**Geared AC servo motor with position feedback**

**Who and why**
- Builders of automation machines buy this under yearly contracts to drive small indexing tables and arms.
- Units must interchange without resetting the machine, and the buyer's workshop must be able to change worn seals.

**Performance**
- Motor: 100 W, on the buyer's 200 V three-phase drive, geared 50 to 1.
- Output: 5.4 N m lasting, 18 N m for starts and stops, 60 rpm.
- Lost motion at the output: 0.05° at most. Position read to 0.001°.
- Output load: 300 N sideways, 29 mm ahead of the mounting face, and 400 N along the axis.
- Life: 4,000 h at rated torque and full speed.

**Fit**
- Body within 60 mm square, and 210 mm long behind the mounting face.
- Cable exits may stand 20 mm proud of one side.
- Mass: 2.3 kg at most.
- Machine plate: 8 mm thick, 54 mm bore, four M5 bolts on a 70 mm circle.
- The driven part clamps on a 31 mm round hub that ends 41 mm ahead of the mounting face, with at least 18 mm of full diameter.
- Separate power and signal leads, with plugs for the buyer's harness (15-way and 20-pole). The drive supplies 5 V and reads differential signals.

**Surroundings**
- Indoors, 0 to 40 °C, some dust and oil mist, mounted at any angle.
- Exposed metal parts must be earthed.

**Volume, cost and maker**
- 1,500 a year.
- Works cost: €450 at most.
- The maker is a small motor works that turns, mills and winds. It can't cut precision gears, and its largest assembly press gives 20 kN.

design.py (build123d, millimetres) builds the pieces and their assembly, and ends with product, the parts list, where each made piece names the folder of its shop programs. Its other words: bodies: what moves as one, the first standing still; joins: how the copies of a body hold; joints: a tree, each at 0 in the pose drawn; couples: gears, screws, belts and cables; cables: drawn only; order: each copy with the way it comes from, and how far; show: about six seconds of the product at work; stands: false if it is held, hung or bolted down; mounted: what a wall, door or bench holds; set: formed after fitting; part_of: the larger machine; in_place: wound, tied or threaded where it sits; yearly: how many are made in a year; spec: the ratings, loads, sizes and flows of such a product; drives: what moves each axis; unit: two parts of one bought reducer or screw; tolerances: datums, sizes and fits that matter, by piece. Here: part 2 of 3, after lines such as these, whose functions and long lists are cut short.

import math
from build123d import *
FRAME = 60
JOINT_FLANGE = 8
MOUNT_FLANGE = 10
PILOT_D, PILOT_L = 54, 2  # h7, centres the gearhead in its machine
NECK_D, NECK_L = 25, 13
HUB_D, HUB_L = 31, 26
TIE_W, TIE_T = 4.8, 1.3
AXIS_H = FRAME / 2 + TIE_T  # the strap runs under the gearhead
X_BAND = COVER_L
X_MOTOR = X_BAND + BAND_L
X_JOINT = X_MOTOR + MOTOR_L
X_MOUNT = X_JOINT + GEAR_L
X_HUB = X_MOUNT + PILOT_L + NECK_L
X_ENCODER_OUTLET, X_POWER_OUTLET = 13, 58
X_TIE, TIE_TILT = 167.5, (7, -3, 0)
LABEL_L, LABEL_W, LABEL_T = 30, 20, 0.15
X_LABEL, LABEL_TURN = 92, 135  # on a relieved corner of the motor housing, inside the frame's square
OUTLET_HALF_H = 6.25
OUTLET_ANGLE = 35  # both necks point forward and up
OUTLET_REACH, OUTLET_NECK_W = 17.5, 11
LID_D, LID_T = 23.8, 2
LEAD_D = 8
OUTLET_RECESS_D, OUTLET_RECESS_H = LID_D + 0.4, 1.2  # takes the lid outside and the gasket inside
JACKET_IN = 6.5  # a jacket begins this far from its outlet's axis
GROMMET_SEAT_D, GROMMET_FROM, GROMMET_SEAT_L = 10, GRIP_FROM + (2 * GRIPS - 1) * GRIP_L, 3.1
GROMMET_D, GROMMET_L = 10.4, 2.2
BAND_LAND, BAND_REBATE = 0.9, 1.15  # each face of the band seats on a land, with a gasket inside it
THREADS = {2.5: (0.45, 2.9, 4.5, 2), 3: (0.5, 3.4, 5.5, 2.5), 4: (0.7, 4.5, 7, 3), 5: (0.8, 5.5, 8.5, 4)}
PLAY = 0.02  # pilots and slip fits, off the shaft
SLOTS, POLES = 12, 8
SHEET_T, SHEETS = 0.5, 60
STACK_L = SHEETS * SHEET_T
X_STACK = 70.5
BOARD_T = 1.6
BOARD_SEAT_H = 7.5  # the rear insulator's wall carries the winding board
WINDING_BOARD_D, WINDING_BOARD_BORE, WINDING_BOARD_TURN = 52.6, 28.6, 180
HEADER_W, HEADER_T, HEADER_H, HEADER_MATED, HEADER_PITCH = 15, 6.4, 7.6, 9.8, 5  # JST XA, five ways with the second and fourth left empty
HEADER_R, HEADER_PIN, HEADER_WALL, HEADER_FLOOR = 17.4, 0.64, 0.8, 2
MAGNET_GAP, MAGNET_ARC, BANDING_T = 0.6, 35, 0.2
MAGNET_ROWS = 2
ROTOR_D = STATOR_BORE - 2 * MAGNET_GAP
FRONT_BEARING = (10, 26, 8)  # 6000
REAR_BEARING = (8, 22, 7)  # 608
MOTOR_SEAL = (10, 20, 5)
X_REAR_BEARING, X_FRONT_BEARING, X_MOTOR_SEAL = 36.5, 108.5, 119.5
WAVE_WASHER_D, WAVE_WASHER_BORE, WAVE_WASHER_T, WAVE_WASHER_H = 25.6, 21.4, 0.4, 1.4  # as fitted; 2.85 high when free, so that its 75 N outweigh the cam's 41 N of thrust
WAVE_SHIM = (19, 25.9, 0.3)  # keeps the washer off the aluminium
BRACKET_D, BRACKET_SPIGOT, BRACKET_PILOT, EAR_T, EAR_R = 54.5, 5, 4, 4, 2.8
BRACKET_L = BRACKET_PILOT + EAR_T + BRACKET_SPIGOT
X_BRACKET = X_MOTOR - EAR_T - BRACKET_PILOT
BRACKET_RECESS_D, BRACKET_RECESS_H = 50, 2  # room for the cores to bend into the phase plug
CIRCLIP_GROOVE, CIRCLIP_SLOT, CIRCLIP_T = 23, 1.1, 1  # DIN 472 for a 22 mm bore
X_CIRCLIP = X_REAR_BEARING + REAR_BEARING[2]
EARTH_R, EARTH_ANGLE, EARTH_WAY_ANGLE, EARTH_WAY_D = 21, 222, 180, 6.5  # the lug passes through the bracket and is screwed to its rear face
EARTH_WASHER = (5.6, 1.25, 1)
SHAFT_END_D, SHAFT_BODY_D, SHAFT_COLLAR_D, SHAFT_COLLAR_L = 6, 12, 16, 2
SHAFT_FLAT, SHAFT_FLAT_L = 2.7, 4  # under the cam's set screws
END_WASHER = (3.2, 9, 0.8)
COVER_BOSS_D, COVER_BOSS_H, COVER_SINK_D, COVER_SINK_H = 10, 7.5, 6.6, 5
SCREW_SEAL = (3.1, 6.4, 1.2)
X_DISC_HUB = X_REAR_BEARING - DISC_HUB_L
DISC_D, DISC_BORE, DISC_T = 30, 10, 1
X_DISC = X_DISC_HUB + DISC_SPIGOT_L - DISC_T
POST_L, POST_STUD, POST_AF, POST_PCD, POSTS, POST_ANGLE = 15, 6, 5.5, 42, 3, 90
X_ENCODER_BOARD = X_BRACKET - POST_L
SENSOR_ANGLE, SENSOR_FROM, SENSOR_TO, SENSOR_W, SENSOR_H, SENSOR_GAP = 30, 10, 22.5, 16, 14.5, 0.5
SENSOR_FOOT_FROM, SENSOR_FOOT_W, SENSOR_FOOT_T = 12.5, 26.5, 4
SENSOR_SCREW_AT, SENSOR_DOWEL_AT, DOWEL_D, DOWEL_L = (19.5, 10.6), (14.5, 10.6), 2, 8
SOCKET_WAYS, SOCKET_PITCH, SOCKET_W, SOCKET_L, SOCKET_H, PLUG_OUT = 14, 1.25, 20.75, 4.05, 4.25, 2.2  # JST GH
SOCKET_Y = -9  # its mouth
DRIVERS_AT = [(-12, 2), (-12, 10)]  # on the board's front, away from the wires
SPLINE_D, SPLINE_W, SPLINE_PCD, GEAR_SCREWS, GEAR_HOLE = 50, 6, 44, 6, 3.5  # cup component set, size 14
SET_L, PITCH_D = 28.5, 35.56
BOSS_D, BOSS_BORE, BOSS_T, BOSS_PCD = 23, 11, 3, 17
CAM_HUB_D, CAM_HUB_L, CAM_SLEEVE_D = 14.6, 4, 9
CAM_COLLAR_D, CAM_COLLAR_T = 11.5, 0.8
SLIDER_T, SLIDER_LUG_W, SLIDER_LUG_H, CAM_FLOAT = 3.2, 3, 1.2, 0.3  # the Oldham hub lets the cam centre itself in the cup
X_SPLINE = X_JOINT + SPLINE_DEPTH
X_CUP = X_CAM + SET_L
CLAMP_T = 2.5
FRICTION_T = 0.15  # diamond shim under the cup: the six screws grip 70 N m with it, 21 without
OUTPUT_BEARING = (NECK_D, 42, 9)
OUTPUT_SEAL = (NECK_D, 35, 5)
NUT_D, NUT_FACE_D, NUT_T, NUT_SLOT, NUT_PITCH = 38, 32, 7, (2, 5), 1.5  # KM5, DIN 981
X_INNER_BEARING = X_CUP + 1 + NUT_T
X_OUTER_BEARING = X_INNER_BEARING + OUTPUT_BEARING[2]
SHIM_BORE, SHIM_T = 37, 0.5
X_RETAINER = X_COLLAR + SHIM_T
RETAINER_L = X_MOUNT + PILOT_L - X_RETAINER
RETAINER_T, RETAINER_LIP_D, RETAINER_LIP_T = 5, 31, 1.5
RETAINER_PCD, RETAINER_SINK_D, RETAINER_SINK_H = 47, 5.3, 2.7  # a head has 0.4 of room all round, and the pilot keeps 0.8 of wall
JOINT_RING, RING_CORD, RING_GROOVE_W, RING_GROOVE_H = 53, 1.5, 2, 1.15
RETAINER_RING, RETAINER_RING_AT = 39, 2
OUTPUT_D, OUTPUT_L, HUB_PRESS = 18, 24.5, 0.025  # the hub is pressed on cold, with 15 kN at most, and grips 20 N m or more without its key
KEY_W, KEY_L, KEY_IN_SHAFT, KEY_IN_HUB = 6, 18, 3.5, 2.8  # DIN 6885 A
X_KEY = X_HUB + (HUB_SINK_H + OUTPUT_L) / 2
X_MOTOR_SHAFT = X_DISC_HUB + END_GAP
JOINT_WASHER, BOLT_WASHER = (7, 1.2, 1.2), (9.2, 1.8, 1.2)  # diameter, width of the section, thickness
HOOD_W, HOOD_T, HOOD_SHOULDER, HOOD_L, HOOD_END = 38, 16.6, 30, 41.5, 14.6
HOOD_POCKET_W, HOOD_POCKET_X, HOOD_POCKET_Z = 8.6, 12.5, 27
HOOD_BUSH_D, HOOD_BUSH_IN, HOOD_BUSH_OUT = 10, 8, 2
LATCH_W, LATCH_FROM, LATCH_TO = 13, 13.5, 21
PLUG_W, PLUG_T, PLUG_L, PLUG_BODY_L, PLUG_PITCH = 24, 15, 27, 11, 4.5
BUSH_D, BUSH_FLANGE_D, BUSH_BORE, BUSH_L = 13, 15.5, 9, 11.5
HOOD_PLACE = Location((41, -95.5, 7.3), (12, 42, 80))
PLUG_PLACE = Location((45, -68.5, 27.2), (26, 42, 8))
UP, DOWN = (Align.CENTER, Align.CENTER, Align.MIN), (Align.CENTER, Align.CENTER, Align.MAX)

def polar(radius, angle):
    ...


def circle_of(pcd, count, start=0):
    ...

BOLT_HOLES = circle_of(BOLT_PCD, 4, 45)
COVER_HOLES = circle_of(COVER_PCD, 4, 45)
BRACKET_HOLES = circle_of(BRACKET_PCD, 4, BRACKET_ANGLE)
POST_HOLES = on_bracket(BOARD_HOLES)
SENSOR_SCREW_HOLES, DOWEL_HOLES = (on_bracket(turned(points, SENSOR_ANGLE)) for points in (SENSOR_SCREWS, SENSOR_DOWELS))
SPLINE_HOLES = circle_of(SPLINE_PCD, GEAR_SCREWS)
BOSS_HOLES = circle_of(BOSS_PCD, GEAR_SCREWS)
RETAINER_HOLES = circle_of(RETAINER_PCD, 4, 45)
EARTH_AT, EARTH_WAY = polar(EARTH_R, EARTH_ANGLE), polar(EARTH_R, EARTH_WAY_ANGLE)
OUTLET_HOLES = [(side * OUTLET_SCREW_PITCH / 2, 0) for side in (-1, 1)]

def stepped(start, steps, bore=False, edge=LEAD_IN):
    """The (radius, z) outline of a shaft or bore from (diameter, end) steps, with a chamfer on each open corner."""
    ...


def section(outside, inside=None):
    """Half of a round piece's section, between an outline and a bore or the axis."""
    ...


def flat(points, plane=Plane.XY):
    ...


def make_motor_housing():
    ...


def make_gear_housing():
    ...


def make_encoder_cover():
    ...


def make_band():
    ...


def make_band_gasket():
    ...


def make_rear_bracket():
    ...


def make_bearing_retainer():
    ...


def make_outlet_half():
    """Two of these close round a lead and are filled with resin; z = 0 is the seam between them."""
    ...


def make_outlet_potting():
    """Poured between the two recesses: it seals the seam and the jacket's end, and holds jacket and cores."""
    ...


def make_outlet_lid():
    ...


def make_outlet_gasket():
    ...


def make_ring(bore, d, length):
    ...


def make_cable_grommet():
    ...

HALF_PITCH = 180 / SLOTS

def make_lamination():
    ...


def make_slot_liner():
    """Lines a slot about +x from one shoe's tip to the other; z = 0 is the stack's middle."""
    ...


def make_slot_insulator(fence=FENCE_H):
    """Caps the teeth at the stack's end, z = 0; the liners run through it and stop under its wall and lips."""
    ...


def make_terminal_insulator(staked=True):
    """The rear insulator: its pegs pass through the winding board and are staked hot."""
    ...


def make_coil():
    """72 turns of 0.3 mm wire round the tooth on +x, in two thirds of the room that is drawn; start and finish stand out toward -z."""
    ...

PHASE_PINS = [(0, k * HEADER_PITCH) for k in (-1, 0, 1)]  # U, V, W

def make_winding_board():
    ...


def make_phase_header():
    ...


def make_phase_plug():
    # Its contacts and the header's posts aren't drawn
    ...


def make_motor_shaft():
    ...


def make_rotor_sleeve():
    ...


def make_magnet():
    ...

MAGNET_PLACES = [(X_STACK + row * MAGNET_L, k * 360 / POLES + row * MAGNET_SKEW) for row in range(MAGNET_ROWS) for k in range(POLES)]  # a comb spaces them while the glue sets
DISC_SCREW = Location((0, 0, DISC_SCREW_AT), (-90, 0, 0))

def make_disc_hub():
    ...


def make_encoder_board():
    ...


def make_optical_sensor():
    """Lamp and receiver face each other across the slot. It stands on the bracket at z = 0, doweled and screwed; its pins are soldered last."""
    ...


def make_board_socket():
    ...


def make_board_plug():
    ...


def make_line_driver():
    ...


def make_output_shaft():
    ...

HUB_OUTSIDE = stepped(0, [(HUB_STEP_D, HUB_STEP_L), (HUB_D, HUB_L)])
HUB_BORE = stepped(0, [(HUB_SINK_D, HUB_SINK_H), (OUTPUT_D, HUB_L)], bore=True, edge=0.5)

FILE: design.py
def make_output_hub():
    with BuildPart() as hub:
        revolve(section(HUB_OUTSIDE, HUB_BORE), Axis.Z)
        Box(OUTPUT_D / 2 + KEY_IN_HUB, KEY_W, HUB_L, align=(Align.MIN, Align.CENTER, Align.MIN), mode=Mode.SUBTRACT)
        with Locations(Location((0, 0, X_KEY - X_HUB), (0, 90, 0))):  # set screw on the key
            Cylinder(3 / 2, HUB_D, align=UP, mode=Mode.SUBTRACT)
    return hub.part


CLAMP_OUTSIDE = stepped(0, [(BOSS_D, CLAMP_T)], edge=0.3)
CLAMP_BORE = stepped(0, [(BOSS_BORE, CLAMP_T)], bore=True, edge=0.3)


def make_clamp_ring():
    with BuildPart() as ring:
        revolve(section(CLAMP_OUTSIDE, CLAMP_BORE), Axis.Z)
        with Locations(*BOSS_HOLES):
            Hole(THREADS[3][1] / 2)
    return ring.part


def make_friction_shim():
    with BuildPart() as shim:
        add(make_ring(BOSS_BORE + 0.5, BOSS_D - 1, FRICTION_T))
        with Locations(*BOSS_HOLES):
            Hole(GEAR_HOLE / 2)
    return shim.part


def make_circular_spline():
    with BuildPart() as ring:
        Cylinder(SPLINE_D / 2, SPLINE_W, align=UP)
        chamfer(ring.edges().filter_by(GeomType.CIRCLE), 0.5)
        Hole(0.501 * PITCH_D)  # 102 fine teeth, drawn as a smooth face
        with Locations(*SPLINE_HOLES):
            Hole(GEAR_HOLE / 2)
    return ring.part


def make_flexspline():
    r, t, b = 0.4965 * PITCH_D, 0.012 * PITCH_D, BOSS_D / 2  # 100 fine teeth, drawn as a smooth face
    low = X_SPLINE - X_CUP
    outside = [(b, low), (b, low + t / 2), (r - 4 * t, low + t / 2), (r - t / 2, low + 4 * t), (r - t / 2, -t), (r, 0), (r, SPLINE_W)]
    inside = [(BOSS_BORE / 2, low), (BOSS_BORE / 2, low + BOSS_T), (b, low + BOSS_T), (b, low + 1.5 * t), (r - 4.5 * t, low + 1.5 * t), (r - 1.5 * t, low + 4.5 * t), (r - 1.5 * t, SPLINE_W)]
    with BuildPart() as cup:
        revolve(section(outside, inside), Axis.Z)
        with Locations(*BOSS_HOLES):
            Hole(GEAR_HOLE / 2)
    return cup.part


def make_wave_generator():
    ball, race = 0.07 * PITCH_D, 0.41 * PITCH_D  # the cam is a few tenths oval and pushes the cup into mesh; drawn round
    with BuildPart() as cam:
        Cylinder(0.475 * PITCH_D, SPLINE_W - 0.3, align=UP)
        with BuildSketch(Plane.XY.offset(SPLINE_W)):
            Circle(race + 0.4 * ball)
            Circle(race - 0.4 * ball, mode=Mode.SUBTRACT)
        extrude(amount=-SPLINE_W / 2, mode=Mode.SUBTRACT)
        with Locations((0, 0, SPLINE_W / 2)):
            with PolarLocations(race, 23):
                Sphere(ball / 2)
        with Locations((0, 0, SPLINE_W - SLIDER_T)):
            Cylinder(CAM_HUB_D / 2 + 2 * CAM_FLOAT, SLIDER_T, align=UP, mode=Mode.SUBTRACT)
            Box(CAM_HUB_D + 2, SLIDER_LUG_W, SLIDER_LUG_H, align=UP)
        Cylinder(CAM_COLLAR_D / 2 + CAM_FLOAT, CAM_COLLAR_T, align=UP, mode=Mode.SUBTRACT)
        Hole(CAM_SLEEVE_D / 2 + CAM_FLOAT)
    return cam.part


def make_oldham_slider():
    """Slides on the cam's lugs along x, and on the hub's along y."""
    with BuildPart() as slider:
        add(make_ring(CAM_SLEEVE_D + 2 * CAM_FLOAT, CAM_HUB_D, SLIDER_T))
        Box(2 * CAM_HUB_D, SLIDER_LUG_W + PLAY, SLIDER_LUG_H + 0.1, align=UP, mode=Mode.SUBTRACT)
        with Locations((0, 0, SLIDER_T)):
            Box(SLIDER_LUG_W + PLAY, 2 * CAM_HUB_D, SLIDER_LUG_H + 0.1, align=DOWN, mode=Mode.SUBTRACT)
    return slider.part


def make_cam_hub():
    with BuildPart() as hub:
        with Locations((0, 0, SPLINE_W)):
            Box(SLIDER_LUG_W, CAM_HUB_D, SLIDER_LUG_H, align=DOWN)
        Cylinder(CAM_HUB_D / 2, SPLINE_W, align=UP, mode=Mode.INTERSECT)
        with Locations((0, 0, SPLINE_W)):
            Cylinder(CAM_HUB_D / 2, CAM_HUB_L, align=UP)
        Cylinder(CAM_SLEEVE_D / 2, SPLINE_W, align=UP)
        Cylinder(CAM_COLLAR_D / 2, CAM_COLLAR_T, align=UP)
        Hole(SHAFT_END_D / 2)
        with Locations(*CAM_SCREWS):
            Cylinder(3 / 2, CAM_HUB_D / 2, align=UP, mode=Mode.SUBTRACT)
    return hub.part


CAM_SCREWS = [Location((0, 0, SPLINE_W + CAM_HUB_L / 2), turn) for turn in ((90, 0, 0), (0, 90, 0))]


# ================================================================ standard parts
def make_cap_screw(size, length):
    pitch, _, head, key = THREADS[size]
    with BuildPart() as screw:
        Cylinder(head / 2, size, align=UP)
        chamfer(screw.edges().group_by(Axis.Z)[-1], 0.1 * size)
        Cylinder(size / 2, length, align=DOWN)
        chamfer(screw.edges().group_by(Axis.Z)[0], 0.7 * pitch)
        with BuildSketch(Plane.XY.offset(size)):
            RegularPolygon(key / 2, 6, major_radius=False)
        extrude(amount=-0.55 * size, mode=Mode.SUBTRACT)
    return screw.part


def make_set_screw(size, length):
    with BuildPart() as screw:
        Cylinder(size / 2, length, align=DOWN)
        chamfer(screw.edges().group_by(Axis.Z)[0], 0.12 * size)
        with BuildSketch():
            RegularPolygon(size / 4, 6, major_radius=False)
        extrude(amount=-0.4 * length, mode=Mode.SUBTRACT)
    return screw.part


def hexagon(across, height):
    with BuildPart(mode=Mode.PRIVATE) as prism:
        Cylinder(0.59 * across, height, align=UP)
        chamfer(prism.edges().filter_by(GeomType.CIRCLE), 0.08 * across)
        with BuildSketch():
            RegularPolygon(across / 2, 6, major_radius=False)
        extrude(amount=height, mode=Mode.INTERSECT)
    return prism.part


def make_mounting_bolt():
    with BuildPart() as bolt:
        add(hexagon(8, 3.5))
        Cylinder(5 / 2, 25, align=DOWN)
        chamfer(bolt.edges().group_by(Axis.Z)[0], 0.6)
    return bolt.part


def make_mounting_nut():
    with BuildPart() as nut:
        add(hexagon(8, 4.7))
        Hole(5 / 2)
    return nut.part


def make_board_post():
    with BuildPart() as post:
        add(hexagon(POST_AF, POST_L), rotation=(0, 0, 30))
        Cylinder(1.175, POST_STUD, align=DOWN)  # undercut
        with Locations((0, 0, -0.75)):
            Cylinder(3 / 2, POST_STUD - 0.75, align=DOWN)
        chamfer(post.edges().group_by(Axis.Z)[0], 0.3)
        with Locations((0, 0, POST_L)):
            Hole(3 / 2, POST_STUD)
    return post.part


def make_spring_washer(d, width, thickness):
    with BuildPart() as washer:
        add(make_ring(d - 2 * width, d, thickness))
        with Locations(Location((d / 2, 0, thickness / 2), (30, 0, 0))):
            Box(d / 2, 0.3, 4 * thickness, mode=Mode.SUBTRACT)
    return washer.part


def make_inner_ring(bore, d, width):
    with BuildPart() as ring:
        revolve(section([(bore / 2 + 0.16 * (d - bore), z) for z in (0, width)], stepped(0, [(bore, width)], bore=True, edge=0.3)), Axis.Z)
        with Locations((0, 0, width / 2)):  # raceway
            Torus((bore + d) / 4, 0.14 * (d - bore) + 0.02, mode=Mode.SUBTRACT)
    return ring.part


def make_outer_ring(bore, d, width):
    with BuildPart() as ring:
        revolve(section(stepped(0, [(d, width)], edge=0.3), [(bore / 2 + 0.18 * (d - bore), z) for z in (0, width)]), Axis.Z)
        with Locations((0, 0, width / 2)):
            Torus((bore + d) / 4, 0.14 * (d - bore))
    return ring.part


def make_angular_outer_ring(bore, d, width):
    """Its back, with the high shoulder, lies on z = 0."""
    high, low = bore / 2 + 0.33 * (d - bore), bore / 2 + 0.38 * (d - bore)
    with BuildPart() as ring:
        revolve(section(stepped(0, [(d, width)], edge=0.3), [(high, 0), (high, width / 2), (low, width / 2), (low, width)]), Axis.Z)
        with Locations((0, 0, width / 2)):
            Torus((bore + d) / 4, 0.14 * (d - bore))
    return ring.part


def make_bearing_nut():
    """Its bevelled face, on z = 0, bears on the inner ring."""
    with BuildPart() as nut:
        revolve(section([(NUT_FACE_D / 2, 0), (NUT_D / 2, (NUT_D - NUT_FACE_D) / 2 * math.tan(math.radians(30))), (NUT_D / 2, NUT_T)], [(NECK_D / 2, 0), (NECK_D / 2, NUT_T)]), Axis.Z)
        with PolarLocations(NUT_D / 2 - NUT_SLOT[0], 4):
            Box(*NUT_SLOT, NUT_T, align=(Align.MIN, Align.CENTER, Align.MIN), mode=Mode.SUBTRACT)
    return nut.part


def make_dowel():
    with BuildPart() as dowel:
        Cylinder(DOWEL_D / 2, DOWEL_L, align=UP)
        chamfer(dowel.edges().filter_by(GeomType.CIRCLE), 0.2)
    return dowel.part


def make_lip_seal(bore, d, width):
    """The air side lies on z = 0."""
    r, room = bore / 2, (d - bore) / 2
    case = [(0.93, 0), (1, 0.1), (1, 0.9), (0.93, 1), (0.76, 1), (0.72, 0.95), (0.72, 0.28)]
    lip = [(0.3, 0.28), (0.25, 0.42), (0.3, 0.56), (0.3, 0.76), (0.36, 0.8), (0.36, 0.88), (0.3, 0.95), (0.23, 0.95), (-0.02, 0.72), (0.205, 0.28), (0.22, 0)]
    with BuildPart() as seal:
        with BuildSketch(Plane.XZ):
            with BuildLine():
                Polyline(*[(r + a * room, b * width) for a, b in case], *[(r + a * width, b * width) for a, b in lip], close=True)
            make_face()
            with Locations((r + 0.34 * width, 0.66 * width)):
                Circle(0.07 * width)  # garter spring
        revolve(axis=Axis.Z)
    return seal.part


def make_o_ring(bore):
    with BuildPart() as ring:
        Torus((bore + RING_CORD) / 2, RING_CORD / 2)
    return ring.part


def make_wave_washer():
    wave = (WAVE_WASHER_H - WAVE_WASHER_T) / 2
    rims = [Edge.make_spline([(*polar(d / 2, a), wave + wave * math.cos(math.radians(3 * a))) for a in range(0, 360, 10)], periodic=True) for d in (WAVE_WASHER_BORE, WAVE_WASHER_D)]
    with BuildPart() as washer:
        extrude(Face.make_surface_from_curves(*rims), amount=WAVE_WASHER_T, dir=(0, 0, 1))
    return washer.part


def make_circlip():
    outer, lug, back, hole, gap = CIRCLIP_GROOVE / 2, 4.2, 2.5, 2, 5.1
    reach, across = outer - lug + hole, gap / 2 + hole
    turn = math.asin(across / reach)
    with BuildPart() as ring:
        with BuildSketch() as outline:
            Circle(outer + back)
            with Locations((0, -0.2 * back)):
                Circle(outer - 0.8 * back, mode=Mode.SUBTRACT)
            with Locations(Rot(0, 0, math.degrees(turn)) * Pos(-gap / 4, -outer)):
                Rectangle(2 * hole + gap / 2, 2 * lug)
            mirror(about=Plane.YZ)
            Circle(outer, mode=Mode.INTERSECT)
            Rectangle(gap, 2 * outer, align=(Align.CENTER, Align.MAX), mode=Mode.SUBTRACT)
            fillet(outline.vertices(), 0.2 * back)
            with Locations(*[(side * across, -reach * math.cos(turn)) for side in (-1, 1)]):
                Circle(hole / 2, mode=Mode.SUBTRACT)
        extrude(amount=CIRCLIP_T)
    return ring.part


def make_key():
    with BuildPart() as key:
        with BuildSketch():
            SlotOverall(KEY_L, KEY_W)
        extrude(amount=KEY_W)
        ends = key.edges().group_by(Axis.Z)
        chamfer(ends[0] + ends[-1], 0.3)
    return key.part


LUG_T, LUG_BARREL_D, LUG_L = 0.75, 3.3, 9


def make_earth_lug():
    with BuildPart() as lug:
        with BuildSketch():
            Circle(5.7 / 2)
            Rectangle(LUG_L / 2 + 0.3, 2.8, align=(Align.MIN, Align.CENTER))
            Circle(3.2 / 2, mode=Mode.SUBTRACT)
        extrude(amount=LUG_T)
        with BuildSketch(Plane.YZ.offset(LUG_L)):
            with Locations((0, LUG_BARREL_D / 2)):
                Circle(LUG_BARREL_D / 2)
                Circle(LUG_BARREL_D / 2 - LUG_T, mode=Mode.SUBTRACT)
        extrude(amount=-4.8)
    return lug.part


# ================================================================ plugs, bushings and ties
def make_encoder_plug():
    """A 20-pole plug in a two-part hood; the mating face is z = 0 and the lead leaves at the top."""
    half = [(HOOD_W / 2, 0), (HOOD_W / 2, HOOD_SHOULDER), (HOOD_END / 2, HOOD_L)]
    with BuildPart() as hood:
        extrude(flat([*half, *[(-x, z) for x, z in half[::-1]]], Plane.XZ), HOOD_T / 2, both=True)
        fillet(hood.edges(), 0.7)
        for side in (-1, 1):
            with Locations((side * (HOOD_POCKET_X + 3), 0, HOOD_POCKET_Z)):  # pocket of a locking screw
                Box(10, HOOD_POCKET_W, HOOD_L, align=UP, mode=Mode.SUBTRACT)
            with Locations((side * HOOD_W / 2, 0, LATCH_FROM - 3.5)):  # window of a latch
                Box(3, LATCH_W + 0.4, LATCH_TO - LATCH_FROM + 3.7, align=UP, mode=Mode.SUBTRACT)
            with Locations((side * HOOD_W / 2, 0, 0)):  # seam between the halves
                Box(0.6, 0.3, HOOD_POCKET_Z, align=UP, mode=Mode.SUBTRACT)
            with Locations(*[Location((side * 8.2, face * HOOD_T / 2, 29), (90, 0, 0)) for face in (-1, 1)]):  # sunk heads of the cable clamp's screws
                Cylinder(2.1, 4, mode=Mode.SUBTRACT)
        with Locations((0, 0, HOOD_L)):
            Hole(HOOD_BUSH_D / 2, HOOD_BUSH_IN)
        Box(HOOD_W - 6, HOOD_T - 5, 7, align=UP, mode=Mode.SUBTRACT)
        with Locations(*[((k - (6 - row % 2) / 2) * 3.8, (row - 1) * 3, 1) for row in range(3) for k in range(7 - row % 2)]):
            Box(1.2, 0.5, 6, align=UP)  # contacts
    return hood.part


def make_plug_latch():
    """The folded thumb piece; x = 0 is the floor of its window."""
    high = LATCH_TO - LATCH_FROM
    with BuildPart() as latch:
        extrude(flat([(0, 0), (3, 0), (3.4, 1), (3.4, 2.6), (2.6, 3.4), (3.2, 4.4), (3, 6), (1.6, high), (0, high)], Plane.XZ), LATCH_W / 2, both=True)
    return latch.part


def make_plug_screw():  # only the head is drawn
    with BuildPart() as screw:
        Cylinder(2, 1.8, align=UP)
        fillet(screw.edges().group_by(Axis.Z)[-1], 0.9)
        with Locations(Pos(0, 0, 1.8), Pos(0, 0, 1.8) * Rot(0, 0, 90)):
            Box(2.2, 0.5, 0.9, align=DOWN, mode=Mode.SUBTRACT)
    return screw.part


def make_power_plug():
    """A 15-way crimp housing; the wires enter at z = 0."""
    # Its four crimp contacts aren't drawn
    with BuildPart() as plug:
        Box(PLUG_W, PLUG_T, PLUG_BODY_L, align=DOWN)
        Box(PLUG_W - 1.6, PLUG_T - 1.6, PLUG_L - 9, align=DOWN)
        with BuildSketch():
            with GridLocations(PLUG_PITCH, PLUG_PITCH, 5, 3):
                RectangleRounded(PLUG_PITCH - 0.6, PLUG_PITCH - 0.6, 0.6)
        extrude(amount=-PLUG_L)
        with Locations((0, -PLUG_T / 2, -2)):  # latch
            Box(8, 3.5, 3, align=(Align.CENTER, Align.MAX, Align.MAX))
            with Locations((0, -2.3)):
                Box(8, 1.2, 16, align=(Align.CENTER, Align.MAX, Align.MAX))
        with GridLocations(PLUG_PITCH, PLUG_PITCH, 5, 3):
            Box(PLUG_PITCH - 0.7, PLUG_PITCH - 0.7, 8, align=DOWN, mode=Mode.SUBTRACT)
            Hole(1.1)
    return plug.part


def make_snap_bushing():
    """An open nylon bushing with two pairs of snap fingers; its flange is at +z."""
    with BuildPart() as bushing:
        Cylinder(BUSH_D / 2, BUSH_L)
        with Locations((0, 0, BUSH_L / 2)):
            Cylinder(BUSH_FLANGE_D / 2, 1.6, align=DOWN)
        ends = bushing.edges().filter_by(GeomType.CIRCLE).group_by(Axis.Z)
        fillet(ends[0] + ends[-1], 0.9)
        Hole(BUSH_BORE / 2)
        with PolarLocations(BUSH_D / 2, 2):
            with Locations((0, 0, -0.2)):
                Box(2.4, 7, 7.6, mode=Mode.SUBTRACT)
                with GridLocations(0, 3, 1, 2):
                    Box(2.6, 2.2, 6.4, rotation=(0, 6, 0))
        Box(0.8, BUSH_D, BUSH_L, align=(Align.CENTER, Align.MIN, Align.CENTER), mode=Mode.SUBTRACT)  # opens to go over a lead
    return bushing.part


def make_cable_tie(held, width, thickness, head, head_at):
    """A strap drawn round the face held, with its ratchet head."""
    with BuildPart() as tie:
        extrude(offset(held, thickness, mode=Mode.PRIVATE), width / 2, both=True)
        with BuildPart():
            with Locations(head_at):
                Box(*head, align=(Align.MIN, Align.CENTER, Align.CENTER))
            fillet(edges(), 1.4)
            with Locations(head_at * Pos(head[0], 0, 0)):
                Box(2, 1.6 * thickness, width + 0.4, mode=Mode.SUBTRACT)
        extrude(held, width, both=True, mode=Mode.SUBTRACT)
    return tie.part


def taut_round(circles):
    """The face inside a strap that runs anticlockwise round (x, y, radius) circles."""
    spans = list(zip(circles, circles[1:] + circles[:1]))
    normals = [math.degrees(math.atan2(b[1] - a[1], b[0] - a[0]) - math.acos((a[2] - b[2]) / math.dist(a[:2], b[:2]))) for a, b in spans]
    with BuildSketch() as held:
        with BuildLine():
            for (a, b), before, normal in zip(spans, normals[-1:] + normals, normals):
                CenterArc(a[:2], a[2], before, (normal - before) % 360)
                Line(*[Vector(x, y) + Vector(polar(r, normal)) for x, y, r in (a, b)])
        make_face()
    return held.sketch


def make_body_tie():
    over_lead, head_at = LEAD_D / 2 + 0.3, (-FRAME / 2, 16)
    held = taut_round([(0, 0, FRAME / 2 - 0.1), (head_at[0] + 1, head_at[1], 1.5), (-34.6, -12.9, over_lead), (-29.4, -29.2, over_lead), (18.5, -29.5, 1)])
    return make_cable_tie(held, TIE_W, TIE_T, (7, 8, 8.4), Location(head_at, (0, 0, 180)))


def make_lead_tie():
    held = taut_round([(0, side * (LEAD_D / 2 + 0.2), LEAD_D / 2 + 0.3) for side in (1, -1)])
    return make_cable_tie(held, 3.6, 1.2, (4.6, 6.4, 7), Location((LEAD_D / 2, -LEAD_D / 2 - 0.5)))


def make_load_label():
    with BuildPart() as label:
        Box(LABEL_T, LABEL_W, LABEL_L, align=(Align.MIN, Align.CENTER, Align.CENTER))
    return label.part


# ================================================================ places
def forward(x, turn=0):
    """A piece on the axis with its z toward the output."""
    return Location((x, 0, AXIS_H), (0, 90, 0)) * Rot(0, 0, turn)


def rearward(x, turn=0):
    return forward(x, turn) * Rot(0, 180, 0)


def facing_front(x, points):
    return [forward(x) * Pos(*p) for p in points]


def facing_rear(x, points):
    return [forward(x) * Pos(*p) * Rot(0, 180, 0) for p in points]


def on_side(x, out=0, turn=90):
    """On an outlet's axis, with z out of the housing; x lies at turn from the output's direction, upward."""
    return Location((x, -FRAME / 2 - out, AXIS_H), (90, 0, turn))


OUTLETS = (X_ENCODER_OUTLET, X_POWER_OUTLET)
ENCODER_SEAM, POWER_SEAM = SEAMS = [on_side(x, OUTLET_HALF_H, OUTLET_ANGLE) for x in OUTLETS]
LID_OUT = 2 * OUTLET_HALF_H - OUTLET_RECESS_H
ENCODER_BOARD_PLACE = rearward(X_ENCODER_BOARD) * Rot(0, 0, 180)  # its socket opens away from the outlet
SENSOR_PLACE = ENCODER_BOARD_PLACE * Location((0, 0, -POST_L), (0, 0, SENSOR_ANGLE))
SOCKET_PLACE = ENCODER_BOARD_PLACE * Pos(0, SOCKET_Y, BOARD_T)
TERMINAL_PLACE = rearward(X_STACK) * Rot(0, 0, WINDING_BOARD_TURN)
WINDING_BOARD_PLACE = TERMINAL_PLACE * Pos(0, 0, BOARD_SEAT_H)
HEADER_PLACE = WINDING_BOARD_PLACE * Pos(HEADER_R, 0, BOARD_T)
LUG_PLACE = facing_rear(X_BRACKET, [EARTH_AT])[0] * Rot(0, 0, math.degrees(math.atan2(EARTH_WAY[1] - EARTH_AT[1], EARTH_AT[0] - EARTH_WAY[0])))
PAIR_PLACES = (rearward(X_OUTER_BEARING), forward(X_OUTER_BEARING))


def point(place, *at):
    return (place * Pos(*at)).position


def heading(place, *way):
    return (point(place, *way) - place.position).normalized()


def with_headings(start, points, end):
    """Each point between the two ends heads from the one before it to the one after."""
    line = [start[0], *map(Vector, points), end[0]]
    return [start, *[(b, ((c - b).normalized() + (b - a).normalized()).normalized()) for a, b, c in zip(line, line[1:], line[2:])], end]


ENCODER_LEAD = [(point(ENCODER_SEAM, JACKET_IN, 0, 0), heading(ENCODER_SEAM, 1, 0, 0))] + with_headings(
    (point(ENCODER_SEAM, OUTLET_REACH, 0, 0), heading(ENCODER_SEAM, 1, 0, 0)),
    [(45, -37, 50.5), (63.5, -35, 58.5), (82.5, -32, 63), (102, -27, 65), (121, -21.5, 66), (140.5, -16.5, 66), (160, -13, 66), (179, -16.5, 70), (190, -28, 82), (193, -45, 91),
     (187, -63.5, 93), (171.5, -75, 89), (154.5, -80.5, 80), (137, -83.5, 71), (120.5, -85.5, 60), (102, -89.5, 54), (84.5, -98.5, 50.5)],
    (point(HOOD_PLACE, 0, 0, HOOD_L), heading(HOOD_PLACE, 0, 0, -1))) + [(point(HOOD_PLACE, 0, 0, HOOD_L - HOOD_BUSH_IN), heading(HOOD_PLACE, 0, 0, -1))]
JACKET_END = (Vector(55, -73.5, 33), Vector(-1, 0.2, 0.05).normalized())
POWER_LEAD = [(point(POWER_SEAM, JACKET_IN, 0, 0), heading(POWER_SEAM, 1, 0, 0))] + with_headings(
    (point(POWER_SEAM, OUTLET_REACH, 0, 0), heading(POWER_SEAM, 1, 0, 0)),
    [(91.5, -41, 47.5), (111.5, -40.5, 51), (131, -35, 53.5), (150.5, -30, 56.5), (170, -29, 63), (188.5, -32, 70), (202.5, -41, 81), (204.5, -58, 92.5), (194, -74.5, 94.5),
     (177.5, -83, 86.5), (161.5, -81.5, 74), (146, -80.5, 60.5), (128, -85, 52), (108.5, -87.5, 46.5), (90.5, -83, 37.5), (71.5, -77, 33)], JACKET_END)
BUSHING_PLACES = [Plane((131.5, -84.3, 67.8), x_dir=(0.1, -1, 0), z_dir=(-0.82, -0.082, -0.57)).location * Rot(0, 0, 30),
                  Plane(POWER_LEAD[9][0], z_dir=POWER_LEAD[9][1]).location]
LEAD_TIE_PLACE = Plane((115, -87, 53.1), x_dir=(0.1, -1, 0.07), z_dir=(-0.94, -0.1164, -0.32)).location

if __name__ == "__main__":
    lamination, coil, magnet, liner = make_lamination(), make_coil(), make_magnet(), make_slot_liner()
    band_gasket, screw_seal, potting, dowel = make_band_gasket(), make_ring(*SCREW_SEAL), make_outlet_potting(), make_dowel()
    outlet_half, outlet_lid, grommet, gasket = make_outlet_half(), make_outlet_lid(), make_cable_grommet(), make_outlet_gasket()
    m25x10, m3x6, m3x12, m3x18, m3x45, m4x16 = (make_cap_screw(*size) for size in ((2.5, 10), (3, 6), (3, 12), (3, 18), (3, 45), (4, 16)))
    bolt, nut, post, end_washer, m3_set_screw = make_mounting_bolt(), make_mounting_nut(), make_board_post(), make_ring(*END_WASHER), make_set_screw(3, 4)
    joint_washer, bolt_washer = make_spring_washer(*JOINT_WASHER), make_spring_washer(*BOLT_WASHER)
    output_inner, output_outer = make_inner_ring(*OUTPUT_BEARING), make_angular_outer_ring(*OUTPUT_BEARING)
    latch, plug_screw, bushing, line_driver = make_plug_latch(), make_plug_screw(), make_snap_bushing(), make_line_driver()
    assembly = Compound(children=[
        forward(X_MOTOR) * make_motor_housing(),  # Motor housing-1
        forward(X_JOINT) * make_gear_housing(),  # Gear housing-1
        forward(0) * make_encoder_cover(),  # Encoder cover-1
        forward(X_BAND) * make_band(),  # Band-1
        *[forward(x) * band_gasket for x in (X_BAND + BAND_REBATE / 2, X_MOTOR - BAND_REBATE / 2)],  # Band gasket
        *[place * screw_seal for place in facing_rear(COVER_SINK_H, COVER_HOLES)],  # Cover screw seal
        *[place * m3x45 for place in facing_rear(COVER_SINK_H - SCREW_SEAL[2], COVER_HOLES)],  # Cover screw
        *[place * joint_washer for place in facing_rear(X_JOINT - JOINT_FLANGE, BOLT_HOLES)],  # Joint spring washer
        *[place * m4x16 for place in facing_rear(X_JOINT - JOINT_FLANGE - JOINT_WASHER[2], BOLT_HOLES)],  # Joint screw
        forward(X_JOINT + RING_GROOVE_H / 2) * make_o_ring(JOINT_RING),  # Joint O-ring-1
        *[forward(X_STACK + k * SHEET_T) * lamination for k in range(SHEETS)],  # Stator lamination
        *[forward(X_STACK + STACK_L / 2, HALF_PITCH + k * 360 / SLOTS) * liner for k in range(SLOTS)],  # Slot liner
        forward(X_STACK + STACK_L) * make_slot_insulator(),  # Slot insulator-1
        TERMINAL_PLACE * make_terminal_insulator(),  # Terminal insulator-1
        *[forward(X_STACK, k * 360 / SLOTS) * coil for k in range(SLOTS)],  # Stator coil
        WINDING_BOARD_PLACE * make_winding_board(),  # Winding board-1
        HEADER_PLACE * make_phase_header(),  # Phase header-1
        HEADER_PLACE * make_phase_plug(),  # Phase plug-1

        forward(X_MOTOR_SHAFT) * make_motor_shaft(),  # Motor shaft-1
        forward(X_STACK) * make_rotor_sleeve(),  # Rotor sleeve-1
        *[forward(x, turn) * magnet for x, turn in MAGNET_PLACES],  # Rotor magnet
        forward(X_STACK) * make_ring(ROTOR_D, ROTOR_D + 2 * BANDING_T, STACK_L),  # Rotor banding-1
        forward(X_FRONT_BEARING) * make_inner_ring(*FRONT_BEARING),  # Front bearing inner ring-1
        forward(X_FRONT_BEARING) * make_outer_ring(*FRONT_BEARING),  # Front bearing outer ring-1
        forward(X_FRONT_BEARING + FRONT_BEARING[2]) * make_wave_washer(),  # Wave washer-1
        forward(X_FRONT_BEARING + FRONT_BEARING[2] + WAVE_WASHER_H) * make_ring(*WAVE_SHIM),  # Wave washer shim-1
        forward(X_MOTOR_SEAL) * make_lip_seal(*MOTOR_SEAL),  # Motor shaft seal-1
        forward(X_BRACKET) * make_rear_bracket(),  # Rear bracket-1
        *[place * m25x10 for place in facing_rear(X_MOTOR - EAR_T, BRACKET_HOLES)],  # Bracket screw
        forward(X_REAR_BEARING) * make_inner_ring(*REAR_BEARING),  # Rear bearing inner ring-1
        forward(X_REAR_BEARING) * make_outer_ring(*REAR_BEARING),  # Rear bearing outer ring-1
        forward(X_CIRCLIP) * make_circlip(),  # Bearing circlip-1
        LUG_PLACE * make_earth_lug(),  # Earth lug-1
        LUG_PLACE * Pos(0, 0, LUG_T) * make_spring_washer(*EARTH_WASHER),  # Earth spring washer-1
        LUG_PLACE * Pos(0, 0, LUG_T + EARTH_WASHER[2]) * make_cap_screw(3, 8),  # Earth screw-1
        forward(X_DISC_HUB) * make_disc_hub(),  # Encoder disc hub-1
        forward(X_DISC) * make_ring(DISC_BORE, DISC_D, DISC_T),  # Encoder disc-1
        forward(X_DISC_HUB) * DISC_SCREW * Pos(0, 0, SHAFT_END_D / 2 + 4) * m3_set_screw,  # Disc set screw-1
        *[place * end_washer for place in (rearward(X_DISC_HUB), forward(X_SPLINE))],  # Shaft end washer
        *[place * Pos(0, 0, END_WASHER[2]) * m3x6 for place in (rearward(X_DISC_HUB), forward(X_SPLINE))],  # Shaft end screw
        *[place * post for place in facing_rear(X_BRACKET, POST_HOLES)],  # Board post
        ENCODER_BOARD_PLACE * make_encoder_board(),  # Encoder board-1
        SENSOR_PLACE * make_optical_sensor(),  # Optical sensor-1
        *[place * dowel for place in facing_front(X_BRACKET - SENSOR_FOOT_T, DOWEL_HOLES)],  # Sensor dowel
        *[place * m25x10 for place in facing_rear(X_BRACKET - SENSOR_FOOT_T, SENSOR_SCREW_HOLES)],  # Sensor screw
        SOCKET_PLACE * make_board_socket(),  # Board socket-1
        SOCKET_PLACE * make_board_plug(),  # Board plug-1
        *[ENCODER_BOARD_PLACE * Pos(*at) * Rot(180, 0, 0) * line_driver for at in DRIVERS_AT],  # Line driver
        *[place * m3x6 for place in facing_rear(X_ENCODER_BOARD - BOARD_T, POST_HOLES)],  # Board screw
        rearward(X_SPLINE) * make_circular_spline(),  # Circular spline-1
        rearward(X_SPLINE) * make_flexspline(),  # Flexspline-1
        rearward(X_SPLINE) * make_wave_generator(),  # Wave generator-1
        rearward(X_SPLINE - SPLINE_W + SLIDER_T) * make_oldham_slider(),  # Oldham slider-1
        rearward(X_SPLINE) * make_cam_hub(),  # Wave generator hub-1
        *[rearward(X_SPLINE) * place * Pos(0, 0, SHAFT_FLAT + 4) * m3_set_screw for place in CAM_SCREWS],  # Cam set screw
        *[place * m3x12 for place in facing_rear(X_SPLINE - SPLINE_W, SPLINE_HOLES)],  # Spline screw
        rearward(X_CUP - BOSS_T) * make_clamp_ring(),  # Clamp ring-1
        *[place * m3x12 for place in facing_rear(X_CUP - BOSS_T - CLAMP_T, BOSS_HOLES)],  # Cup screw
        forward(X_CUP) * make_friction_shim(),  # Friction shim-1
        forward(X_CUP) * make_output_shaft(),  # Output shaft-1
        *[place * output_inner for place in PAIR_PLACES],  # Output bearing inner ring
        *[place * output_outer for place in PAIR_PLACES],  # Output bearing outer ring
        rearward(X_INNER_BEARING) * make_bearing_nut(),  # Bearing nut-1
        rearward(X_RETAINER) * make_ring(SHIM_BORE, OUTPUT_BEARING[1] - 0.2, SHIM_T),  # Bearing shim-1
        forward(X_RETAINER) * make_bearing_retainer(),  # Bearing retainer-1
        forward(X_RETAINER + RETAINER_RING_AT) * make_o_ring(RETAINER_RING),  # Retainer O-ring-1
        rearward(X_RETAINER + RETAINER_L - RETAINER_LIP_T) * make_lip_seal(*OUTPUT_SEAL),  # Output shaft seal-1
        *[place * m25x10 for place in facing_front(X_MOUNT + PILOT_L - RETAINER_SINK_H, RETAINER_HOLES)],  # Retainer screw
        Location((X_KEY, OUTPUT_D / 2 - KEY_IN_SHAFT, AXIS_H), (-90, 0, 0)) * make_key(),  # Parallel key-1
        forward(X_HUB, 90) * make_output_hub(),  # Output hub-1
        Location((X_KEY, OUTPUT_D / 2 - KEY_IN_SHAFT + KEY_W + 3, AXIS_H), (-90, 0, 0)) * make_set_screw(3, 3),  # Key set screw-1
        *[place * Rot(0, 0, 15) * bolt for place in facing_rear(X_MOUNT - MOUNT_FLANGE, BOLT_HOLES)],  # Mounting bolt
        *[place * bolt_washer for place in facing_front(X_MOUNT, BOLT_HOLES)],  # Mounting spring washer
        *[place * Rot(0, 0, 15) * nut for place in facing_front(X_MOUNT + BOLT_WASHER[2], BOLT_HOLES)],  # Mounting nut
        *[on_side(x) * gasket for x in OUTLETS],  # Outlet gasket
        *[seam * Rot(flip, 0, 0) * outlet_half for seam in SEAMS for flip in (180, 0)],  # Outlet half
        *[seam * Location((GROMMET_FROM + (GROMMET_SEAT_L - GROMMET_L) / 2, 0, 0), (0, 90, 0)) * grommet for seam in SEAMS],  # Cable grommet
        *[seam * potting for seam in SEAMS],  # Outlet potting
        *[on_side(x, LID_OUT) * outlet_lid for x in OUTLETS],  # Outlet lid
        *[on_side(x, LID_OUT + LID_T) * Pos(*hole) * m3x18 for x in OUTLETS for hole in OUTLET_HOLES],  # Outlet screw
        HOOD_PLACE * make_encoder_plug(),  # Encoder plug-1
        *[HOOD_PLACE * Rot(0, 0, turn) * Pos(HOOD_W / 2 - 1.5, 0, LATCH_FROM) * latch for turn in (0, 180)],  # Encoder plug latch
        *[HOOD_PLACE * Pos(side * (HOOD_POCKET_X + 1), 0, HOOD_POCKET_Z) * plug_screw for side in (-1, 1)],  # Encoder plug screw
        HOOD_PLACE * Pos(0, 0, HOOD_L - HOOD_BUSH_IN) * make_ring(LEAD_D, HOOD_BUSH_D, HOOD_BUSH_IN + HOOD_BUSH_OUT),  # Encoder plug bush-1
        PLUG_PLACE * make_power_plug(),  # Power plug-1
        *[place * bushing for place in BUSHING_PLACES],  # Snap bushing
        forward(X_TIE) * Rot(*TIE_TILT) * make_body_tie(),  # Body cable tie-1
        LEAD_TIE_PLACE * make_lead_tie(),  # Lead cable tie-1
        forward(X_LABEL, LABEL_TURN) * Pos(FRAME / 2, 0, 0) * make_load_label(),  # Load label-1
    ])


# ================================================================ wiring
def core_out(seam, beside, above):
    """A core leaves its jacket, turns inward and passes the housing's wall."""
    return [(point(seam, JACKET_IN, beside, above), heading(seam, -1, 0, 0)), (point(seam, 0.5 - above, beside, -OUTLET_HALF_H - 0.5), heading(seam, 0, 0, -1))]


def into_plug(k, column, row):
    side = Plane(JACKET_END[0], z_dir=JACKET_END[1]).location
    return [(point(side, *polar(1.9, 90 * k + 45), 0), JACKET_END[1]), (point(PLUG_PLACE, column * PLUG_PITCH, row * PLUG_PITCH, -2), heading(PLUG_PLACE, 0, 0, -1))]


def cable(d, finish, way):
    return {"d": d, "finish": finish, "through": [["frame", [round(v, 3) for v in at], [round(v, 4) for v in to]] for at, to in way]}


def along_wall(x, radius, angle, climb, way=1):
    return point(forward(x), *polar(radius, angle), 0), heading(forward(0), *polar(way, angle + 90), climb)


def service_loop(start, end):
    """One fold behind the board, which lets the cover come off far enough to pull the plug."""
    entry = (Vector(start.X - 2.5, -21, (3 * start.Z + end.Z) / 4), Vector(-0.45, 0.9, (end.Z - start.Z) / 22).normalized())
    way = [(-2 * CORE_BEND, -6, 0, 1), (-2 * CORE_BEND, end.Y + 3, 0, 1), (-CORE_BEND, end.Y + 3 + CORE_BEND, 1, 0), (0, end.Y + 3, 0, -1)]
    return [entry, *[(Vector(end.X + x, y, end.Z), Vector(u, v, 0)) for x, y, u, v in way], (end, Vector(0, -1, 0))]


def phase_core(at, pin, radius, slant, angle, short, climb):
    """From the outlet round the wall, and over into the phase plug."""
    start, end = core_out(POWER_SEAM, *at), point(HEADER_PLACE, *pin, HEADER_MATED)
    way = heading(forward(0), *polar(1, 90 + slant), 0)
    crest = end - way * CORE_BEND - Vector(CORE_BEND, 0, 0)
    return [*start, along_wall(start[1][0].X - 3, radius, 288, -0.7), along_wall(crest.X + short, radius, angle, -climb), (crest, way), (end, Vector(1, 0, 0))]


CORE_BEND, LUG_BEND = 4.4, math.dist(EARTH_AT, EARTH_WAY) - LUG_L
PHASE_LANES = ((23.5, 42, 329, 4, 0.15), (21, 20, 311, 1.5, 0.3), (19.5, -15, 306, 4.3, 1.4))
PHASE_WIRES = [phase_core(at, pin, *lane) for at, pin, lane in zip(((-1.9, 0), (0, 1.9), (0, -1.3)), PHASE_PINS, PHASE_LANES)]
# The earth core is the longest: it breaks last, and is fed through the bracket while that is still off its shaft.
EARTH_WIRE = [*core_out(POWER_SEAM, 1.9, 0), along_wall(X_POWER_OUTLET - 1, EARTH_R + 1, 245, -0.1, -1), along_wall(X_POWER_OUTLET - 4, EARTH_R, 200, -0.5, -1),
              *[(point(forward(x), *EARTH_WAY, 0), Vector(-1, 0, 0)) for x in (X_BRACKET + BRACKET_L - BRACKET_RECESS_H, X_BRACKET + LUG_BEND - LUG_BARREL_D / 2)],
              (point(LUG_PLACE, LUG_L, 0, LUG_BARREL_D / 2), heading(LUG_PLACE, -1, 0, 0))]
PAIR_STARTS = sorted((core_out(ENCODER_SEAM, *at) for at in [(0, 0), *circle_of(3.4, 6)]), key=lambda way: way[1][0].Z)
SIGNAL_PAIRS = [[*way, *service_loop(way[1][0], point(SOCKET_PLACE, (3 - k) * 2 * SOCKET_PITCH, -PLUG_OUT, SOCKET_H / 2))] for k, way in enumerate(PAIR_STARTS)]


# ================================================================ product
def copies(name, count):
    return [f"{name}-{k + 1}" for k in range(count)]


def put(what, way, travel):
    return {"put": what if isinstance(what, list) else [what], "from": way, "travel": travel}


def lead_group(n):
    """A lead is finished and tested on the bench: its inner plug is crimped on, the halves are closed round it in a jig, and filled."""
    return {"group": f"outlet {n}", "steps": [{"put": [f"Outlet half-{2 * n - 1}"]}, put(f"Cable grommet-{n}", SIDE, 15), put(f"Outlet half-{2 * n}", SIDE, 15),
                                              {"put": [f"Outlet potting-{n}"], "in_place": "poured"}]}


def outlet_steps(n):
    """The inner plug goes through the wire hole, and the outlet is screwed down on its gasket."""
    return [*[put(name, SIDE, 15) for name in (f"Outlet gasket-{n}", f"@outlet {n}", f"Outlet lid-{n}")], put([f"Outlet screw-{2 * n - 1}", f"Outlet screw-{2 * n}"], SIDE, 25)]


def radial(angle):
    """The way out from the axis, at an angle of a forward piece."""
    return [round(v, 4) for v in heading(forward(0), *polar(1, angle), 0)]


def bought(name, material, finish, grams, **more):
    return {"bought": name, "material": material, "finish": finish, "grams": grams, **more}


def female(size, start, end):
    return {"male": False, "d": size, "pitch": THREADS[size][0], "from": list(start), "to": list(end)}


def fit(d, z, size, position=0.02, side=1):
    """A round seat that runs true to the piece's datums; its band lies about the size as drawn."""
    return {"at": [side * d / 2, 0, z], "size": size, "position": position, "ra": 1.6}


def register(d, z, size):
    """The round datum itself."""
    return {"at": [d / 2, 0, z], "size": size, "ra": 1.6}


def face(at, place):
    return {"at": list(at), "place": place}


def toleranced(datums, *features):
    return {"general": "ISO 2768-mK", "datums": [list(p) for p in datums], "features": list(features)}


GREY, GREY_PLASTIC, BLACK = "#55585f paint", "#55585f plastic", "blackened steel"
REDUCER = "strain wave reducer, cup component set 14, 50 to 1, 5.4 N m, with Oldham hub"
HOODED_PLUG = "rectangular cable plug, 20 poles, with hood and latches, 3 A"
BOARD_CONNECTOR = "JST GH 14-way keyed connector, 1.25 pitch, 1 A"
PHASE_CONNECTOR = "JST XA keyed connector with latch, 3 of 5 ways at 2.5 pitch, 250 V 3 A"
OUTPUT_BEARING_NAME = "angular contact ball bearing 7905A, 25 x 42 x 9, 30 degrees, 7 kN, one of a back-to-back pair with 100 N preload before mounting"
REAR, FRONT, SIDE = [-1, 0, 0], [1, 0, 0], [0, -1, 0]
AXIS = {"at": [X_MOUNT, 0, AXIS_H], "axis": FRONT}
LAMINATIONS, COILS, MAGNETS = copies("Stator lamination", SHEETS), copies("Stator coil", SLOTS), copies("Rotor magnet", POLES * MAGNET_ROWS)
LINERS, INSULATORS, CAM = copies("Slot liner", SLOTS), ["Terminal insulator-1", "Slot insulator-1"], ["Wave generator-1", "Oldham slider-1", "Wave generator hub-1"]
FRONT_RINGS, REAR_RINGS = (["%s bearing %s ring-1" % (end, ring) for ring in ("inner", "outer")] for end in ("Front", "Rear"))
OUTPUT_RINGS = [[f"Output bearing {ring} ring-{k}" for ring in ("inner", "outer")] for k in (1, 2)]

product = {
    "name": "AC servo motor with harmonic gearhead, 60 mm frame, 100 W, 50 to 1",
    "yearly": 1500,
    "pieces": {
        # Paint is kept off bores, pilots, joint faces and the seats of screws, which earth the painted pieces.
        "Motor housing": {"folder": "motor_housing", "material": "aluminium 6063-T6", "finish": GREY},
        "Gear housing": {"folder": "gear_housing", "material": "aluminium 6061-T6", "finish": GREY},
        "Encoder cover": {"folder": "encoder_cover", "material": "aluminium A380", "finish": GREY},
        "Band": {"folder": "band", "material": "PBT-GF30", "finish": "#f4501e plastic"},
        "Band gasket": {"folder": "band_gasket", "material": "rubber NBR", "finish": "black rubber"},
        "Rear bracket": {"folder": "rear_bracket", "material": "aluminium 6061-T6", "finish": "aluminium"},
        "Bearing retainer": {"folder": "bearing_retainer", "material": "aluminium 6061-T6", "finish": "aluminium"},
        "Stator lamination": {"folder": "stator_lamination", "material": "electrical steel M400-50A", "finish": "grey steel"},
        "Slot insulator": {"folder": "slot_insulator", "material": "PBT-GF30 V0", "finish": "black plastic"},
        "Terminal insulator": {"folder": "terminal_insulator", "material": "PBT-GF30 V0", "finish": "black plastic", "set": True},
        "Slot liner": {"folder": "slot_liner", "material": "PET", "finish": "white plastic"},
        "Winding board": {"folder": "winding_board", "material": "FR4", "finish": "green"},
        "Motor shaft": {"folder": "motor_shaft", "material": "steel C45", "finish": "bright steel"},
        "Rotor sleeve": {"folder": "rotor_sleeve", "material": "free-cutting steel 11SMnPb30", "finish": "bright steel"},
        "Encoder disc hub": {"folder": "disc_hub", "material": "aluminium 6061-T6", "finish": "aluminium"},
        "Encoder board": {"folder": "encoder_board", "material": "FR4", "finish": "green"},
        "Clamp ring": {"folder": "clamp_ring", "material": "steel C45", "finish": BLACK},
        "Output shaft": {"folder": "output_shaft", "material": "alloy steel 42CrMo4", "finish": BLACK},
        "Output hub": {"folder": "output_hub", "material": "steel C45", "finish": BLACK},
        "Outlet half": {"folder": "outlet_half", "material": "PBT-GF30 V0", "finish": GREY_PLASTIC},
        "Outlet lid": {"folder": "outlet_lid", "material": "aluminium 5052-H32", "finish": GREY},
        "Outlet gasket": {"folder": "outlet_gasket", "material": "rubber NBR", "finish": "black rubber"},
        "Cable grommet": {"folder": "cable_grommet", "material": "rubber NBR", "finish": "black rubber"},
        "Stator coil": bought("enamelled copper winding wire 0.3, grade 2, class F, 72 turns", "copper", "copper", 3.9),
        "Phase header": bought(PHASE_CONNECTOR, "PA6", "white plastic", 0.6),
        "Phase plug": bought(PHASE_CONNECTOR, "PBT", "white plastic", 0.6),
        "Outlet potting": bought("two-part polyurethane potting resin, V0, 130 C", "polyurethane", "black plastic", 2.8),
        "Rotor magnet": bought("neodymium arc magnet N35SH, 26.8 x 21.5 x 15, 35 degrees", "neodymium", "nickel", 2.2),
        "Rotor banding": bought("aramid banding tape 0.2, soaked in epoxy", "aramid fibre", "#c9a53c plastic", 0.7),
        "Encoder disc": bought("glass code disc 30 x 10 x 1, 2000 lines, index and 8-pole commutation tracks, bore ground true to them within 0.01", "glass", "clear", 1.6),
        "Optical sensor": bought("optical encoder module, 6 channels, 5 V 60 mA, 115 C", "PC", "black plastic", 4),
        "Board socket": bought(BOARD_CONNECTOR, "PA6", "white plastic", 0.4),
        "Board plug": bought(BOARD_CONNECTOR, "PBT", "white plastic", 0.4),
        "Line driver": bought("quad RS-422 line driver, SO-16, 5 V, 125 C", "FR4", "black plastic", 0.15),
        "Board post": bought("male-female hexagon standoff M3 x 15 + 6, 5.5 across flats, brass", "brass", "brass", 3.3,
                             threads=[{**female(3, (0, 0, -0.75), (0, 0, -POST_STUD)), "male": True}, female(3, (0, 0, POST_L), (0, 0, POST_L - POST_STUD))]),
        # The gear runs in about 4 g of grease between the two lip seals; it isn't drawn
        "Circular spline": bought(REDUCER, "cast iron", "grey steel", 45),
        "Flexspline": bought(REDUCER, "alloy steel", "bright steel", 18),
        "Wave generator": bought(REDUCER, "bearing steel", "bright steel", 21),
        "Oldham slider": bought(REDUCER, "alloy steel", "bright steel", 2),
        "Wave generator hub": bought(REDUCER, "alloy steel", "bright steel", 6,
                                     threads=[female(3, point(p, 0, 0, SHAFT_END_D / 2), point(p, 0, 0, CAM_HUB_D / 2)) for p in CAM_SCREWS]),
        "Front bearing inner ring": {"bought": "BEARING 6000"},
        "Front bearing outer ring": {"bought": "BEARING 6000"},
        "Rear bearing inner ring": {"bought": "BEARING 608"},
        "Rear bearing outer ring": {"bought": "BEARING 608"},
        "Output bearing inner ring": bought(OUTPUT_BEARING_NAME, "bearing steel", "bright steel", 14),
        "Output bearing outer ring": bought(OUTPUT_BEARING_NAME, "bearing steel", "bright steel", 28),
        "Bearing nut": bought("bearing lock nut KM5, DIN 981, M25 x 1.5, 38 x 7", "steel C45", BLACK, 28,
                              threads=[{"male": False, "d": NECK_D, "pitch": NUT_PITCH, "from": [0, 0, 0], "to": [0, 0, NUT_T]}]),
        "Bearing shim": bought("shim ring 37 x 42 x 0.5, steel, picked so that the retainer clamps the outer rings", "spring steel", "bright steel", 1.2),
        "Wave washer": bought("wave spring washer for bearing 6000, 25.6 x 21.4 x 0.4, 75 N", "spring steel", "bright steel", 0.5, flexible=True),
        "Wave washer shim": bought("shim ring 19 x 26 x 0.3, steel", "spring steel", "bright steel", 0.6),
        "Friction shim": bought("diamond-coated friction shim for a size 14 cup, 0.15 thick, friction 0.5", "spring steel", "nickel", 0.25),
        "Bearing circlip": bought("bore circlip DIN 472 22 x 1, groove 23 x 1.1", "spring steel", "blackened spring steel", 1),
        "Motor shaft seal": bought("rotary shaft seal 10 x 20 x 5, type A, nbr", "rubber", "black rubber", 2.8),
        "Output shaft seal": bought("rotary shaft seal 25 x 35 x 5, type A, nbr", "rubber", "black rubber", 5),
        "Cover screw seal": bought("bonded seal M3, 3.1 x 6.4 x 1.2, nitrile", "mild steel", "zinc steel", 0.2),
        "Joint O-ring": {"bought": "ORING 53x1.5", "material": "rubber NBR"},
        "Retainer O-ring": {"bought": "ORING 39x1.5", "material": "rubber NBR"},
        "Parallel key": bought("parallel key DIN6885 A 6 x 6 x 18, steel C45", "steel C45", "bright steel", 4.7),
        "Sensor dowel": {"bought": "ISO2338 2x8"},
        "Earth lug": bought("bare crimp ring terminal M3, 0.5-1.5 mm2", "copper", "tin", 0.4),
        # Cap screws are class 12.9. The bearing nut, and every screw and post without a spring washer, go in with medium thread lock, which also seals the outlets' threads.
        "Cover screw": {"bought": "ISO4762 M3x45", "finish": BLACK},
        "Joint screw": {"bought": "ISO4762 M4x16", "finish": BLACK},
        "Bracket screw": {"bought": "ISO4762 M2.5x10", "finish": BLACK},
        "Retainer screw": {"bought": "ISO4762 M2.5x10", "finish": BLACK},
        "Sensor screw": {"bought": "ISO4762 M2.5x10", "finish": BLACK},
        "Earth screw": {"bought": "ISO4762 M3x8", "finish": "zinc steel"},
        "Shaft end screw": {"bought": "ISO4762 M3x6"},
        "Board screw": {"bought": "ISO4762 M3x6"},
        "Spline screw": {"bought": "ISO4762 M3x12", "finish": BLACK},
        "Cup screw": {"bought": "ISO4762 M3x12", "finish": BLACK},
        "Outlet screw": {"bought": "ISO4762 M3x18", "finish": BLACK},
        "Cam set screw": {"bought": "ISO4026 M3x4", "finish": BLACK},
        "Key set screw": {"bought": "ISO4026 M3x3", "finish": BLACK},  # a longer one would stand out of the hub
        "Disc set screw": {"bought": "ISO4026 M3x4", "finish": BLACK},
        "Mounting bolt": {"bought": "ISO4017 M5x25", "finish": BLACK},
        "Mounting nut": {"bought": "ISO4032 M5", "finish": BLACK},
        "Shaft end washer": bought("large or penny washer ISO7093 M3, 9 x 0.8, zinc steel", "mild steel", "zinc steel", 0.35),
        "Earth spring washer": bought("spring lock washer M3, DIN 7980, square section, 3.1 x 5.6 x 1", "spring steel", "zinc steel", 0.11),
        "Joint spring washer": bought("spring lock washer M4, DIN 7980, square section, 4.1 x 7 x 1.2", "spring steel", BLACK, 0.19),
        "Mounting spring washer": bought("spring lock washer M5, DIN 127 B, 5.1 x 9.2 x 1.2", "spring steel", BLACK, 0.36),
        "Encoder plug": bought(HOODED_PLUG, "ABS", "#b3b5a6 plastic", 22),
        "Encoder plug latch": bought(HOODED_PLUG, "stainless steel", "nickel", 1),
        "Encoder plug screw": bought(HOODED_PLUG, "brass", "nickel", 0.15),
        "Encoder plug bush": bought(HOODED_PLUG, "PVC", "black plastic", 0.4),
        "Power plug": bought("rectangular crimp plug, 15 ways, 4.5 pitch, keyed, with latch, 300 V 10 A", "PA6", "black plastic", 7),
        "Snap bushing": bought("open snap bushing for a 13 mm panel hole, bore 9, nylon", "PA6", "black plastic", 1.3),
        "Body cable tie": bought("nylon cable tie, 4.8 wide and 250 long, 220 N", "pa66", "#e6deb4 plastic", 1.75),
        "Lead cable tie": bought("nylon cable tie, 3.6 wide and 140 long, 180 N", "pa66", "#e6deb4 plastic", 0.5),
        "Load label": bought("self-adhesive polyester label 30 x 20 x 0.15, printed: No brake. A hanging load needs its own brake or counterweight", "PET", "#f2c200 plastic", 0.13),
    },
    "bodies": {
        "frame": ["Gear housing-1"],
        "output": ["Output shaft-1", "Friction shim-1", "Flexspline-1", "Clamp ring-1", *copies("Cup screw", GEAR_SCREWS), *copies("Output bearing inner ring", 2), "Parallel key-1", "Output hub-1",
                   "Key set screw-1", "Bearing nut-1"],
        "rotor": ["Motor shaft-1", "Rotor sleeve-1", *MAGNETS, "Rotor banding-1", FRONT_RINGS[0], REAR_RINGS[0], "Encoder disc hub-1", "Encoder disc-1", "Disc set screw-1", *CAM,
                  *copies("Cam set screw", 2), *copies("Shaft end washer", 2), *copies("Shaft end screw", 2)],
    },
